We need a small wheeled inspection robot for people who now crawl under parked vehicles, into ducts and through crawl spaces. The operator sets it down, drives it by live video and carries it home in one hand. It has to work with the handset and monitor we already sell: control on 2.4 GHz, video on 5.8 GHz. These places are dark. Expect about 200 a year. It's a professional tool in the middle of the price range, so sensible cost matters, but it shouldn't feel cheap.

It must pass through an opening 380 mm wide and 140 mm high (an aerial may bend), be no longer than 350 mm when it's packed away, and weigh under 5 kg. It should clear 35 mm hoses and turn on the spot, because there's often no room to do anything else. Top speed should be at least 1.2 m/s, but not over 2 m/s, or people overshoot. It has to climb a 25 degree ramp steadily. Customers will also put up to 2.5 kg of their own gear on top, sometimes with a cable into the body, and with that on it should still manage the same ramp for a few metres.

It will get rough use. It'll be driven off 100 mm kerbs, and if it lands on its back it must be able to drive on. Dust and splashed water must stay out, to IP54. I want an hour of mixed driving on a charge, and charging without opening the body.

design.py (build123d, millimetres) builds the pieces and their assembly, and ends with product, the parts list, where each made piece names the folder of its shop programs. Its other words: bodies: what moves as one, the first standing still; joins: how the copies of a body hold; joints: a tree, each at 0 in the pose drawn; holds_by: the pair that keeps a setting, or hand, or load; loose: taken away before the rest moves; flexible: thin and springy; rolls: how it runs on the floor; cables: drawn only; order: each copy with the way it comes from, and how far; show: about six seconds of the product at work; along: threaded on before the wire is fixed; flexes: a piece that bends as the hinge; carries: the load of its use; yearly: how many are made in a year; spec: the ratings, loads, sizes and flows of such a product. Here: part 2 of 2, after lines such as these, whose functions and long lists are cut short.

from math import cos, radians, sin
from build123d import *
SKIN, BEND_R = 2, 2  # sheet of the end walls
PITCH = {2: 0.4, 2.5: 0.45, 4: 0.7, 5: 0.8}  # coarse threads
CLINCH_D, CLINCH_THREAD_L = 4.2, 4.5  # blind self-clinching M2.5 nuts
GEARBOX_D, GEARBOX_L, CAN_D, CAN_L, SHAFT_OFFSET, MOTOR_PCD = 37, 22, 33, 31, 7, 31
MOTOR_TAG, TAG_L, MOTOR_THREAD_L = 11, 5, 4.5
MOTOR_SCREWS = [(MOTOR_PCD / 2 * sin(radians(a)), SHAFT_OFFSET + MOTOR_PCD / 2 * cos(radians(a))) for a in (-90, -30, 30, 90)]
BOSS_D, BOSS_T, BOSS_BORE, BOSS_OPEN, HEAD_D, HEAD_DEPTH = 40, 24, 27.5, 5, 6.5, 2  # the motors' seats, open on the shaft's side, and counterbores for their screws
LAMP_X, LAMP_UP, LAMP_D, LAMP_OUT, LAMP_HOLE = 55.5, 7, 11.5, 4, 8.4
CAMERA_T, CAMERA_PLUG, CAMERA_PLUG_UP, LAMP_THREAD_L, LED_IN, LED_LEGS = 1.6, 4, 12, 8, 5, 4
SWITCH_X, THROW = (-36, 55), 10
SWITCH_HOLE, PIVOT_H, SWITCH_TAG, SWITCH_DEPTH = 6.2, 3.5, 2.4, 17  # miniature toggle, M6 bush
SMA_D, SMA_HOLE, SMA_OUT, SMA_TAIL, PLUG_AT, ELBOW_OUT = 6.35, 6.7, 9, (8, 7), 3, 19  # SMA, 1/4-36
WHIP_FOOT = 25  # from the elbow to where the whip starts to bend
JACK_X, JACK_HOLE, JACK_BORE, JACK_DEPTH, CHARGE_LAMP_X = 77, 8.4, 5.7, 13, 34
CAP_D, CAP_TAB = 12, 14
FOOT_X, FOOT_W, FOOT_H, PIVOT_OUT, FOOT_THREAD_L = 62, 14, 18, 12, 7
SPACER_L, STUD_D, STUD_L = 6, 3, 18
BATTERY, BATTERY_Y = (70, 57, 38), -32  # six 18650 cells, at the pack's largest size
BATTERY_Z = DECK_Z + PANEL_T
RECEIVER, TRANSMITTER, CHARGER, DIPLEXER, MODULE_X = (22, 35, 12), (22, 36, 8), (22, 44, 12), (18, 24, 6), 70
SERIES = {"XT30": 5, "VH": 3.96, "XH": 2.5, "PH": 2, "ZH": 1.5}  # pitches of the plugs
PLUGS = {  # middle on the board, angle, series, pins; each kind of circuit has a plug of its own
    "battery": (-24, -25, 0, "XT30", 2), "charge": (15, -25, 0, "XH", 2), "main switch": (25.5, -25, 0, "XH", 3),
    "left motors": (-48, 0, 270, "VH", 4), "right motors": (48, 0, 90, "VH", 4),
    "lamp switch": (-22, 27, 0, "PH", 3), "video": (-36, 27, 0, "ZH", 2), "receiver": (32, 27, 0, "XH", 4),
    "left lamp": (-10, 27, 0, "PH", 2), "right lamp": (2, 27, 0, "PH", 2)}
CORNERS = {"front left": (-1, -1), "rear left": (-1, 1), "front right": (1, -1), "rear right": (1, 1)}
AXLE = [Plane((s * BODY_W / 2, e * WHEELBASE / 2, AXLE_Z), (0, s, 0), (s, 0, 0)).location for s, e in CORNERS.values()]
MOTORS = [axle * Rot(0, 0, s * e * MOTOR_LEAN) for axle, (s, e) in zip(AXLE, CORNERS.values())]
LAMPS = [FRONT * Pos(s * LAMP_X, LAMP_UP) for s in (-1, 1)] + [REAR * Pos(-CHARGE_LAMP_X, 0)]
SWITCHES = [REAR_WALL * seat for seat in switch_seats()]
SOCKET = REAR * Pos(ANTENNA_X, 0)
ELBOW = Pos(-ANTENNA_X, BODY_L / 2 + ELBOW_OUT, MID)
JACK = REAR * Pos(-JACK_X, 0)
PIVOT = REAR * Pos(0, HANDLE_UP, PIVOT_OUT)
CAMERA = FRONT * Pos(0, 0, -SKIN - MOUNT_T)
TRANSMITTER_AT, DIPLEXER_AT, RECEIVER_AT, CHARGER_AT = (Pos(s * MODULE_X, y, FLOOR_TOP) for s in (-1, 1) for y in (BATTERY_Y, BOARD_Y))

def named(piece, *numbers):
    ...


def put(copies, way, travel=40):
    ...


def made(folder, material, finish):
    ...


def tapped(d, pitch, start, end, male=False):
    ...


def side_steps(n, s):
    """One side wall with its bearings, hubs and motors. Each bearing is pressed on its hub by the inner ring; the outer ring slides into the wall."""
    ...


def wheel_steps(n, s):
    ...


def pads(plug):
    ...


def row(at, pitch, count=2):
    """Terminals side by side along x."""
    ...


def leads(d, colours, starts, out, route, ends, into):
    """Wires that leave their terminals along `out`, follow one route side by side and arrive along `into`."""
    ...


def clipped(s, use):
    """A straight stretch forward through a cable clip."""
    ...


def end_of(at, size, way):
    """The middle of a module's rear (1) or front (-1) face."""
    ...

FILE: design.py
def harness():
    """All wiring"""
    pair, pitch = ("red", "black"), SERIES["XH"]
    receiver, transmitter = end_of(RECEIVER_AT, RECEIVER, 1), end_of(TRANSMITTER_AT, TRANSMITTER, 1)
    charger, legs = CHARGER_AT * Pos(0, 0, CHARGER[2]), [at * Pos(0, 0, -LED_IN - LED_LEGS) for at in LAMPS]
    battery = end_of(Pos(PLUGS["battery"][0], BATTERY_Y, BATTERY_Z + 10), BATTERY, 1)
    wires = leads(3, pair[::-1], pads("battery"), ABOVE, [(PLUGS["battery"][0], 10, 74)], row(battery, SERIES["XT30"]), AHEAD)
    wires += leads(1.5, pair, row(charger * Pos(4, 16), 4), ABOVE, [(70, 66, 86), (70, 100, 90), (72, 110, 82)], row(JACK * Pos(0, 0, -JACK_DEPTH), -4), (0, 1, -1))
    wires += leads(1, ("green", "black"), row(charger * Pos(-5, 16), pitch), ABOVE, [(56, 66, 84), (40, 100, 88), (CHARGE_LAMP_X, 112, 80)], row(legs[2], -pitch), (0, 1, -1))
    wires += leads(1.5, pair, pads("charge"), ABOVE, [(18, 14, 72), (60, 21, 72)], row(charger * Pos(0, -16), 4), BELOW)
    for plug, colours, at, x in zip(("lamp switch", "main switch"), (("red", "red"), ("white", "black")), SWITCHES, SWITCH_X):
        wires += leads(1.2, colours, pads(plug)[::2], ABOVE, [(0.8 * x, 68, 86), (x, 94, 90)], row(at * Pos(0, 0, -SWITCH_DEPTH), -2 * SWITCH_TAG), (0, 1, -0.4))
    for (corner, (s, e)), at in zip(CORNERS.items(), MOTORS):
        tags = row(at * Pos(0, SHAFT_OFFSET, -BOSS_T - GEARBOX_L - CAN_L - TAG_L) * Rot(0, 0, 90), 2 * MOTOR_TAG)
        route = [(s * 44, 48, 74), (s * 20, 68, 72)] if e > 0 else [(s * 58, 30, 72), *clipped(s, "motor"), (s * 62, -58, 72), (s * 22, -68, 70)]
        wires += leads(1.6, pair, pads(f"{corner.split()[1]} motors")[s * e > 0::2], ABOVE, [*route, (s * 8, e * 82, 68)], tags, (s, 0, 0))
    for plug, s, at in zip(("left lamp", "right lamp"), (-1, 1), legs):
        route = [(s * 16, 56, 80), (s * 66, 28, 86), *clipped(s, "lamp"), (s * 66, -60, 90), (s * LAMP_X, -104, 90)]
        wires += leads(1, pair[::-1], pads(plug), ABOVE, route, row(at, pitch), (0, -0.5, -1))
    wires += leads(1, pair, pads("video"), ABOVE, [(-52, 54, 78), (-62, 10, 60)], row(transmitter * Pos(6, 0), pitch), AHEAD)
    wires += leads(1, ("white", "yellow", *pair), pads("receiver"), ABOVE, [(48, 54, 80), (66, 8, 62)], row(receiver * Pos(4, 0), pitch, 4), AHEAD)
    wires += leads(1, (*pair, "yellow"), row(end_of(TRANSMITTER_AT, TRANSMITTER, -1), pitch, 3), AHEAD, [(-58, -64, 52), (-20, -68, 58), (0, -80, 78)],
                   row(CAMERA * Pos(0, CAMERA_PLUG_UP, -CAMERA_T - CAMERA_PLUG), pitch, 3), AHEAD)
    # Coaxial leads: the diplexer puts both radios on the one upright whip
    ports = row(end_of(DIPLEXER_AT, DIPLEXER, -1), 10)
    wires += leads(1.8, ("grey",), [(transmitter * Pos(-5, 0)).position], BEHIND, [], ports[:1], BEHIND)
    wires += leads(1.8, ("grey",), [(receiver * Pos(-7, 0)).position], BEHIND, [(52, 0, 46), (0, 1, 46), (-54, 2, 46)], ports[1:], BEHIND)
    wires += leads(1.8, ("grey",), [end_of(DIPLEXER_AT, DIPLEXER, 1).position], BEHIND, [(-68, 63, 62), (-66, 76, 88), (-66, 108, 87), (-66, 118, 76)],
                   [(SOCKET * Pos(-SMA_TAIL[0], 0, -SMA_TAIL[1])).position], (-1, 0, 0))
    return wires


ABOVE, BELOW, AHEAD, BEHIND = [0, 0, 1], [0, 0, -1], [0, -1, 0], [0, 1, 0]
SHEET, BAR, HARD_BAR = "aluminium 5052-H32", "aluminium 6061-T6", "aluminium 7075-T6"
BLACK, DARK, BRIGHT = "#201e23 paint", "black anodised", "stainless steel"

GEARMOTOR = "37 mm gearmotor 12 V 18 W, 30:1, 330 rpm, 0.35 N m continuous, 1.4 N m and 5.5 A at stall, with suppression capacitor"
BEARING = "flanged ball bearing F6901-2RS, 12 x 24 x 6, bearing steel"
TOGGLE = "sealed miniature toggle switch 28 V 4 A, M6 bush"
WHIP = "flexible dual-band whip antenna, 2.4 and 5.8 GHz, right-angle SMA plug"
HANDLE = "folding handle with return spring and 90 degree stop, 8 mm bail"
# The cap's tether ends in a ring under the socket's flange
TETHER = {"d": 1.5, "finish": "black rubber", "through": [["frame", (JACK * Pos(0, 5, 1)).position, ABOVE], ["frame", (JACK * Pos(0, 15, 7)).position, BEHIND],
                                                          ["cap", (JACK * Pos(0, CAP_D / 2, 3)).position, BELOW]]}
MODULES = ["Charger-1", "Receiver-1", "Video transmitter-1", "Diplexer-1"]
WHEELS = list(enumerate(CORNERS, 1))

product = {
    "name": "Four-wheel inspection rover",
    "yearly": 200,
    "pieces": {
        "Front wall": made("front_wall", SHEET, BLACK),
        "Rear wall": made("rear_wall", SHEET, BLACK),
        "Side wall": made("side_wall", BAR, DARK),
        "Floor": made("floor", SHEET, BLACK),
        "Lid": made("lid", SHEET, "#f2d568 paint"),
        "Gasket": made("gasket", "foam", "black foam"),  # soft, self-adhesive closed-cell EPDM foam
        "Rail": made("rail", BAR, DARK),
        "Bezel": made("bezel", BAR, "#e9c550 anodised"),
        "Window": made("window", "PC", "clear"),
        "Window gasket": made("window_gasket", "rubber EPDM", "black rubber"),
        "Camera mount": made("camera_mount", BAR, DARK),
        "Hub": made("hub", HARD_BAR, "aluminium"),
        "Rim": made("rim", BAR, DARK),
        "Tyre": made("tyre", "rubber NR", "black rubber"),
        "Tyre insert": made("tyre_insert", "foam", "grey foam"),
        "Battery tray": made("battery_tray", SHEET, "aluminium"),
        "Battery strap": made("battery_strap", SHEET, "aluminium"),
        "Battery pad": made("battery_pad", "foam", "black foam"),
        "Controller": made("controller", "FR4", "green plastic"),  # mixing, braking, speed cap and current limit need firmware, which is left out
        "Gearmotor": {"bought": GEARMOTOR, "material": "steel", "finish": "zinc steel", "grams": 185,
                      "threads": [tapped(3, 0.5, [x, y, 0], [x, y, -MOTOR_THREAD_L]) for x, y in MOTOR_SCREWS]},
        "Motor shaft": {"bought": GEARMOTOR, "material": "steel C45", "finish": "steel", "grams": 8},
        "Bearing outer ring": {"bought": BEARING, "material": "steel", "finish": "steel", "grams": 9},
        "Bearing inner ring": {"bought": BEARING, "material": "steel", "finish": "steel", "grams": 3},
        "Circlip": {"bought": "circlip DIN 471 12 x 1", "material": "spring steel", "finish": "blackened steel", "grams": 0.5, "flexible": True},
        "Battery": {"bought": "lithium-ion battery pack 3S2P 11.1 V 5.2 Ah 20 A with protection, balancer and thermistor", "finish": "blue plastic", "grams": 290},
        # It stops at 4.1 V a cell, so that a full pack still takes the braking current
        "Charger": {"bought": "3S lithium-ion charger module, 10 to 18 V in with fuse and polarity guard, 12.3 V 1.5 A out, with lamp output",
                    "finish": "black plastic", "grams": 16},
        "Receiver": {"bought": "2.4 GHz radio control receiver 5 V 0.3 W with failsafe", "finish": "black plastic", "grams": 10},
        "Video transmitter": {"bought": "5.8 GHz video transmitter 7 to 24 V 2 W", "material": "aluminium", "finish": "aluminium", "grams": 15},
        "Diplexer": {"bought": "antenna diplexer, 2.4 and 5.8 GHz, 50 dB isolation", "material": "aluminium", "finish": "aluminium", "grams": 7},
        "Camera": {"bought": "32 mm low-light board camera 5 to 36 V 1 W, 600 lines, M12 lens, shows the battery's voltage in its picture",
                   "finish": "black plastic", "grams": 14},
        "Lamp holder": {"bought": "chrome reflector holder for a 5 mm LED, M8 x 0.75", "material": "brass", "finish": "chrome", "grams": 4,
                        "threads": [tapped(8, 0.75, [0, 0, 0], [0, 0, -LAMP_THREAD_L], True)]},
        "LED": {"bought": "LED 5", "finish": "clear"},  # white, 20 cd at 20 mA
        "Charge lamp": {"bought": "LED 5", "finish": "clear"},  # two colours: red while it charges, green when full
        "Toggle switch": {"bought": TOGGLE, "finish": "nickel", "grams": 4, "threads": [tapped(6, 0.75, [0, 0, -SKIN], [0, 0, 5], True)]},
        "Toggle lever": {"bought": TOGGLE, "finish": "chrome", "grams": 0.5},
        "Switch nut": {"bought": "panel nut M6 x 0.75, 8 across flats", "material": "brass", "finish": "nickel", "grams": 0.4,
                       "threads": [tapped(6, 0.75, [0, 0, 0], [0, 0, 1.6])]},
        "Antenna socket": {"bought": "SMA right-angle bulkhead socket, 1/4-36", "material": "brass", "finish": "gold", "grams": 5,
                           "threads": [tapped(SMA_D, 0.706, [0, 0, -SKIN], [0, 0, SMA_OUT], True)]},
        "Socket nut": {"bought": "SMA panel nut 1/4-36", "material": "brass", "finish": "gold", "grams": 0.4,
                       "threads": [tapped(SMA_D, 0.706, [0, 0, 0], [0, 0, 1.8])]},
        "Antenna base": {"bought": WHIP, "finish": "black plastic", "grams": 6, "threads": [tapped(SMA_D, 0.706, [0, 0, PLUG_AT], [0, 0, SMA_OUT])]},
        "Antenna whip": {"bought": WHIP, "material": "TPU", "finish": "black plastic", "grams": 12},
        "Handle": {"bought": HANDLE, "material": "aluminium", "finish": DARK, "grams": 26},
        "Handle foot": {"bought": HANDLE, "material": "aluminium", "finish": DARK, "grams": 8, "threads": [tapped(4, PITCH[4], [0, 0, 0], [0, 0, FOOT_THREAD_L])]},
        "Charge socket": {"bought": "JACK 5.5x2.1"},
        "Charge cap": {"bought": "tethered dust cap with pull tab for a 5.5 mm socket", "material": "rubber", "finish": "black rubber", "grams": 0.8},
        "Grommet": {"bought": "membrane grommet for a 19 mm hole", "material": "rubber EPDM", "finish": "black rubber", "grams": 2},
        # The screws of walls, lid, floor, rails, bezel and camera have a nylon locking patch
        "Frame screw": {"bought": "ISO10642 M2.5x6", "finish": BRIGHT},
        "Lid screw": {"bought": "ISO7380 M2.5x8", "finish": BRIGHT},
        "Floor screw": {"bought": "ISO7380 M2.5x8", "finish": BRIGHT},
        "Rail screw": {"bought": "ISO7380 M2.5x10", "finish": BRIGHT},
        "Stop ring": {"bought": "shim ring DIN 988 3 x 6 x 1", "material": "stainless steel 304", "finish": BRIGHT, "grams": 0.2},
        "Bezel screw": {"bought": "ISO10642 M4x16", "finish": BRIGHT},
        "Motor screw": {"bought": "ISO7380 M3x25", "finish": BRIGHT},
        "Handle screw": {"bought": "ISO7380 M4x8", "finish": BRIGHT},
        "Wheel screw": {"bought": "ISO7380 M5x12", "finish": BRIGHT},
        "Wheel washer": {"bought": "ISO7089 M5", "finish": BRIGHT},
        "Camera screw": {"bought": "ISO4762 M2x6"},
        "Lamp nut": {"bought": "ISO4035 M8x0.75"},
        "Charge socket nut": {"bought": "ISO4035 M8x1"},
        "Strap nut": {"bought": "ISO10511 M3"},
        "Board nut": {"bought": "ISO10511 M3"},
        "Clinch nut": {"bought": "blind self-clinching nut M2.5 with knurled ring", "material": "stainless steel 304", "finish": BRIGHT, "grams": 0.6,
                       "threads": [tapped(2.5, PITCH[2.5], [0, 0, -0.9], [0, 0, CLINCH_THREAD_L])]},
        "Spacer": {"bought": "round spacer 3.2 x 6 x 6", "material": "aluminium", "finish": "aluminium", "grams": 0.3},
        "Cable clip": {"bought": "self-adhesive cable clip 10 x 10", "material": "PA6", "finish": "white plastic", "grams": 0.5},
        "Stud": {"bought": f"STUD M3x{STUD_L}", "finish": BRIGHT}},
    "bodies": {
        "frame": ["Floor-1"],
        **{f"{corner} wheel": [f"{piece}-{n}" for piece in ("Motor shaft", "Hub", "Circlip", "Rim", "Tyre", "Tyre insert", "Wheel washer", "Wheel screw")]
           + named("Bearing inner ring", 2 * n - 1, 2 * n) for n, corner in WHEELS},
        "whip": ["Antenna whip-1"], "handle": ["Handle-1"], "cap": ["Charge cap-1"], "lamp lever": ["Toggle lever-1"], "main lever": ["Toggle lever-2"]},

    "joins": [
        # Self-clinching: the sheet flows into a knurl and a groove that aren't drawn
        *[[nut, "Front wall-1", "press"] for nut in named("Clinch nut", 1, 2)],
        *[[nut, "Rear wall-1", "press"] for nut in named("Clinch nut", 3, 4)],
        *[[stud, "Floor-1", "press"] for stud in named("Stud", *range(1, 9))],
        *[[f"Bearing outer ring-{k}", f"Side wall-{(k + 3) // 4}", "glue"] for k in range(1, 9)],  # the compound also seals the seat
        *[[f"Bearing inner ring-{k}", f"Hub-{(k + 1) // 2}", "press"] for k in range(1, 9)],
        *[[f"Tyre-{n}", f"Rim-{n}", "glue"] for n, _ in WHEELS],
        # Potted against water, with the leads' joints
        *[[led, f"Lamp holder-{n}", "glue"] for n, led in enumerate(("LED-1", "LED-2", "Charge lamp-1"), 1)],
        # Each gasket and its stop rings stay on their panel when it comes off
        *[[part, panel, "glue"] for n, panel in ((1, "Floor-1"), (2, "Lid-1")) for part in [f"Gasket-{n}", *named("Stop ring", *range(12 * n - 11, 12 * n + 1))]],
        # Screws and nuts hold these; the glue is a soft silicone sealant, which peels apart for repairs
        *[[end, side, "glue"] for end in ("Front wall-1", "Rear wall-1") for side in named("Side wall", 1, 2)],
        *[[f"Motor screw-{k}", f"Side wall-{(k + 7) // 8}", "glue"] for k in range(1, 17)],  # under their heads
        *[[part, "Front wall-1", "glue"] for part in ["Camera mount-1", *named("Lamp holder", 1, 2)]],
        *[[part, "Rear wall-1", "glue"] for part in ["Charge socket-1", "Antenna socket-1", "Lamp holder-3", *named("Handle foot", 1, 2), *named("Toggle switch", 1, 2)]],
        # Adhesive tape; under charger and transmitter it leads their heat to the floor
        *[[unit, "Floor-1", "glue"] for unit in MODULES], ["Battery pad-1", "Battery strap-1", "glue"],
        *[[f"Cable clip-{k}", f"Side wall-{(k + 1) // 2}", "glue"] for k in range(1, 5)],
        # Medium threadlocker, which a key undoes
        *[[f"Wheel screw-{n}", f"Hub-{n}", "glue"] for n, _ in WHEELS],
        *[[f"Motor screw-{k}", f"Gearmotor-{(k + 3) // 4}", "glue"] for k in range(1, 17)],
        *[[f"Handle screw-{n}", f"Handle foot-{n}", "glue"] for n in (1, 2)],
        ["Grommet-1", "Lid-1", "snap"]],
    "joints": [
        *[{"name": f"{corner} wheel", "type": "hinge", "on": "frame", "moves": f"{corner} wheel", "at": AXLE[n - 1].position, "axis": [1, 0, 0]}
          for n, corner in WHEELS],
        # The cap sticks in its socket by the squeeze of its rubber
        {"name": "uncap", "type": "slide", "on": "frame", "moves": "cap", "at": JACK.position, "axis": BEHIND, "range": [0, 12], "loose": True},
        {"name": "fold", "type": "hinge", "on": "frame", "moves": "whip", "at": (ELBOW * Pos(0, 0, WHIP_FOOT)).position, "axis": [-1, 0, 0],
         "range": [-68, 90], "flexes": "Antenna whip-1"},
        {"name": "carry", "type": "hinge", "on": "frame", "moves": "handle", "at": PIVOT.position, "axis": [1, 0, 0], "range": [0, 90],
         "holds_by": ["Handle foot-1", "Handle-1"]},
        *[{"name": f"{use} switch", "type": "hinge", "on": "frame", "moves": f"{use} lever", "at": (SWITCHES[n - 1] * Pos(0, 0, PIVOT_H)).position,
           "axis": [0, -1, 1], "range": [0, 2 * THROW], "holds_by": [f"Toggle switch-{n}", f"Toggle lever-{n}"]} for n, use in ((1, "lamp"), (2, "main"))]],
    "rolls": {"along": AHEAD, "wheels": [[f"{corner} wheel", f"Tyre-{n}"] for n, corner in WHEELS]},
    "cables": [*harness(), TETHER],
    # The leads are plugged in and clipped before the lid goes on
    "order": [
        {"put": ["Front wall-1"]}, put(["Clinch nut-1"], ABOVE, 10), put(["Clinch nut-2"], BELOW, 10),
        {"group": "bezel", "steps": [{"put": ["Bezel-1"]}, put(["Window-1"], BEHIND), put(["Window gasket-1"], BEHIND)]},
        put(["Camera mount-1"], BEHIND), put(["@bezel"], AHEAD), put(named("Bezel screw", 1, 2, 3, 4), AHEAD),
        put(["Camera-1"], BEHIND), put(named("Camera screw", 1, 2, 3, 4), BEHIND),
        put(named("Lamp holder", 1, 2), AHEAD), put(named("Lamp nut", 1, 2), BEHIND), put(named("LED", 1, 2), BEHIND),
        {"group": "left side", "steps": side_steps(1, -1)}, put(["@left side"], BEHIND), put(named("Frame screw", 1), ABOVE), put(named("Frame screw", 4), BELOW),
        {"group": "right side", "steps": side_steps(2, 1)}, put(["@right side"], BEHIND), put(named("Frame screw", 2), ABOVE), put(named("Frame screw", 3), BELOW),
        {"group": "rear", "steps": [
            {"put": ["Rear wall-1"]}, put(["Clinch nut-3"], ABOVE, 10), put(["Clinch nut-4"], BELOW, 10),
            put(["Handle-1", *named("Handle foot", 1, 2)], BEHIND), put(named("Handle screw", 1, 2), AHEAD),
            *[put([f"Toggle switch-{n}", f"Toggle lever-{n}"], [0, -1, -1]) for n in (1, 2)], put(named("Switch nut", 1, 2), [0, 1, 1]),
            put(["Antenna socket-1"], AHEAD), put(["Socket nut-1"], BEHIND),
            put(["Charge socket-1"], BEHIND, 20), put(["Charge socket nut-1"], AHEAD), put(["Charge cap-1"], BEHIND, 15),
            put(["Lamp holder-3"], BEHIND), put(["Lamp nut-3"], AHEAD), put(["Charge lamp-1"], AHEAD)]},
        put(["@rear"], BEHIND), put(named("Frame screw", 5, 6), ABOVE), put(named("Frame screw", 7, 8), BELOW),
        {"group": "floor", "steps": [
            {"put": ["Floor-1"]}, put(named("Stud", *range(1, 9)), BELOW), put(["Gasket-1"], ABOVE), put(named("Stop ring", *range(1, 13)), ABOVE),
            put(named("Spacer", *range(1, 9)), ABOVE), put(["Controller-1", "Battery tray-1"], ABOVE), put(named("Board nut", 1, 2, 3, 4), ABOVE),
            put(["Battery-1", *MODULES], ABOVE), {"group": "strap", "steps": [{"put": ["Battery strap-1"]}, put(["Battery pad-1"], BELOW)]},
            put(["@strap"], ABOVE, 50), put(named("Strap nut", 1, 2, 3, 4), ABOVE)]},
        put(["@floor"], BELOW, 60), put(named("Rail", 1, 2), BELOW), put(named("Rail screw", *range(1, 7)), BELOW), put(named("Floor screw", *range(1, 7)), BELOW), put(named("Cable clip", 2, 4), ABOVE), put(named("Cable clip", 1, 3), ABOVE),
        *[step for n, corner in WHEELS for step in wheel_steps(n, CORNERS[corner][0])],
        {"group": "lid", "steps": [{"put": ["Lid-1"]}, put(["Grommet-1"], ABOVE), put(["Gasket-2"], BELOW), put(named("Stop ring", *range(13, 25)), BELOW)]},
        put(["@lid"], ABOVE), put(named("Rail", 3, 4), ABOVE), put(named("Rail screw", *range(7, 13)), ABOVE), put(named("Lid screw", *range(1, 7)), ABOVE), put(["Antenna base-1", "Antenna whip-1"], BEHIND)],
    "show": [{"move": {"main switch": 2 * THROW, "lamp switch": 2 * THROW}, "seconds": 0.6}, {"light": True, "seconds": 0.6},
             {"move": {"roll": 300}, "seconds": 1.8}, {"move": {"roll": 0}, "seconds": 1.8},
             {"move": {"fold": -65, "carry": 90}, "seconds": 0.8}, {"move": {"fold": 0, "carry": 0}, "seconds": 0.8}],
    "carries": [{"on": named("Rail", 3, 4), "newtons": 32}],
    # The mass is its upper limit; the handle carries it with the payload; the wheels bear the stall torque
    "spec": {"size": [339, 312, None], "grams": 4100, "volts": 11.1, "watts": 40, "run_hours": 1, "ip": 54,
             "loads": [{"on": "Handle-1", "newtons": 72, "way": BEHIND}, *[{"joint": f"{corner} wheel", "newton_metres": 1.4} for corner in CORNERS]]}}
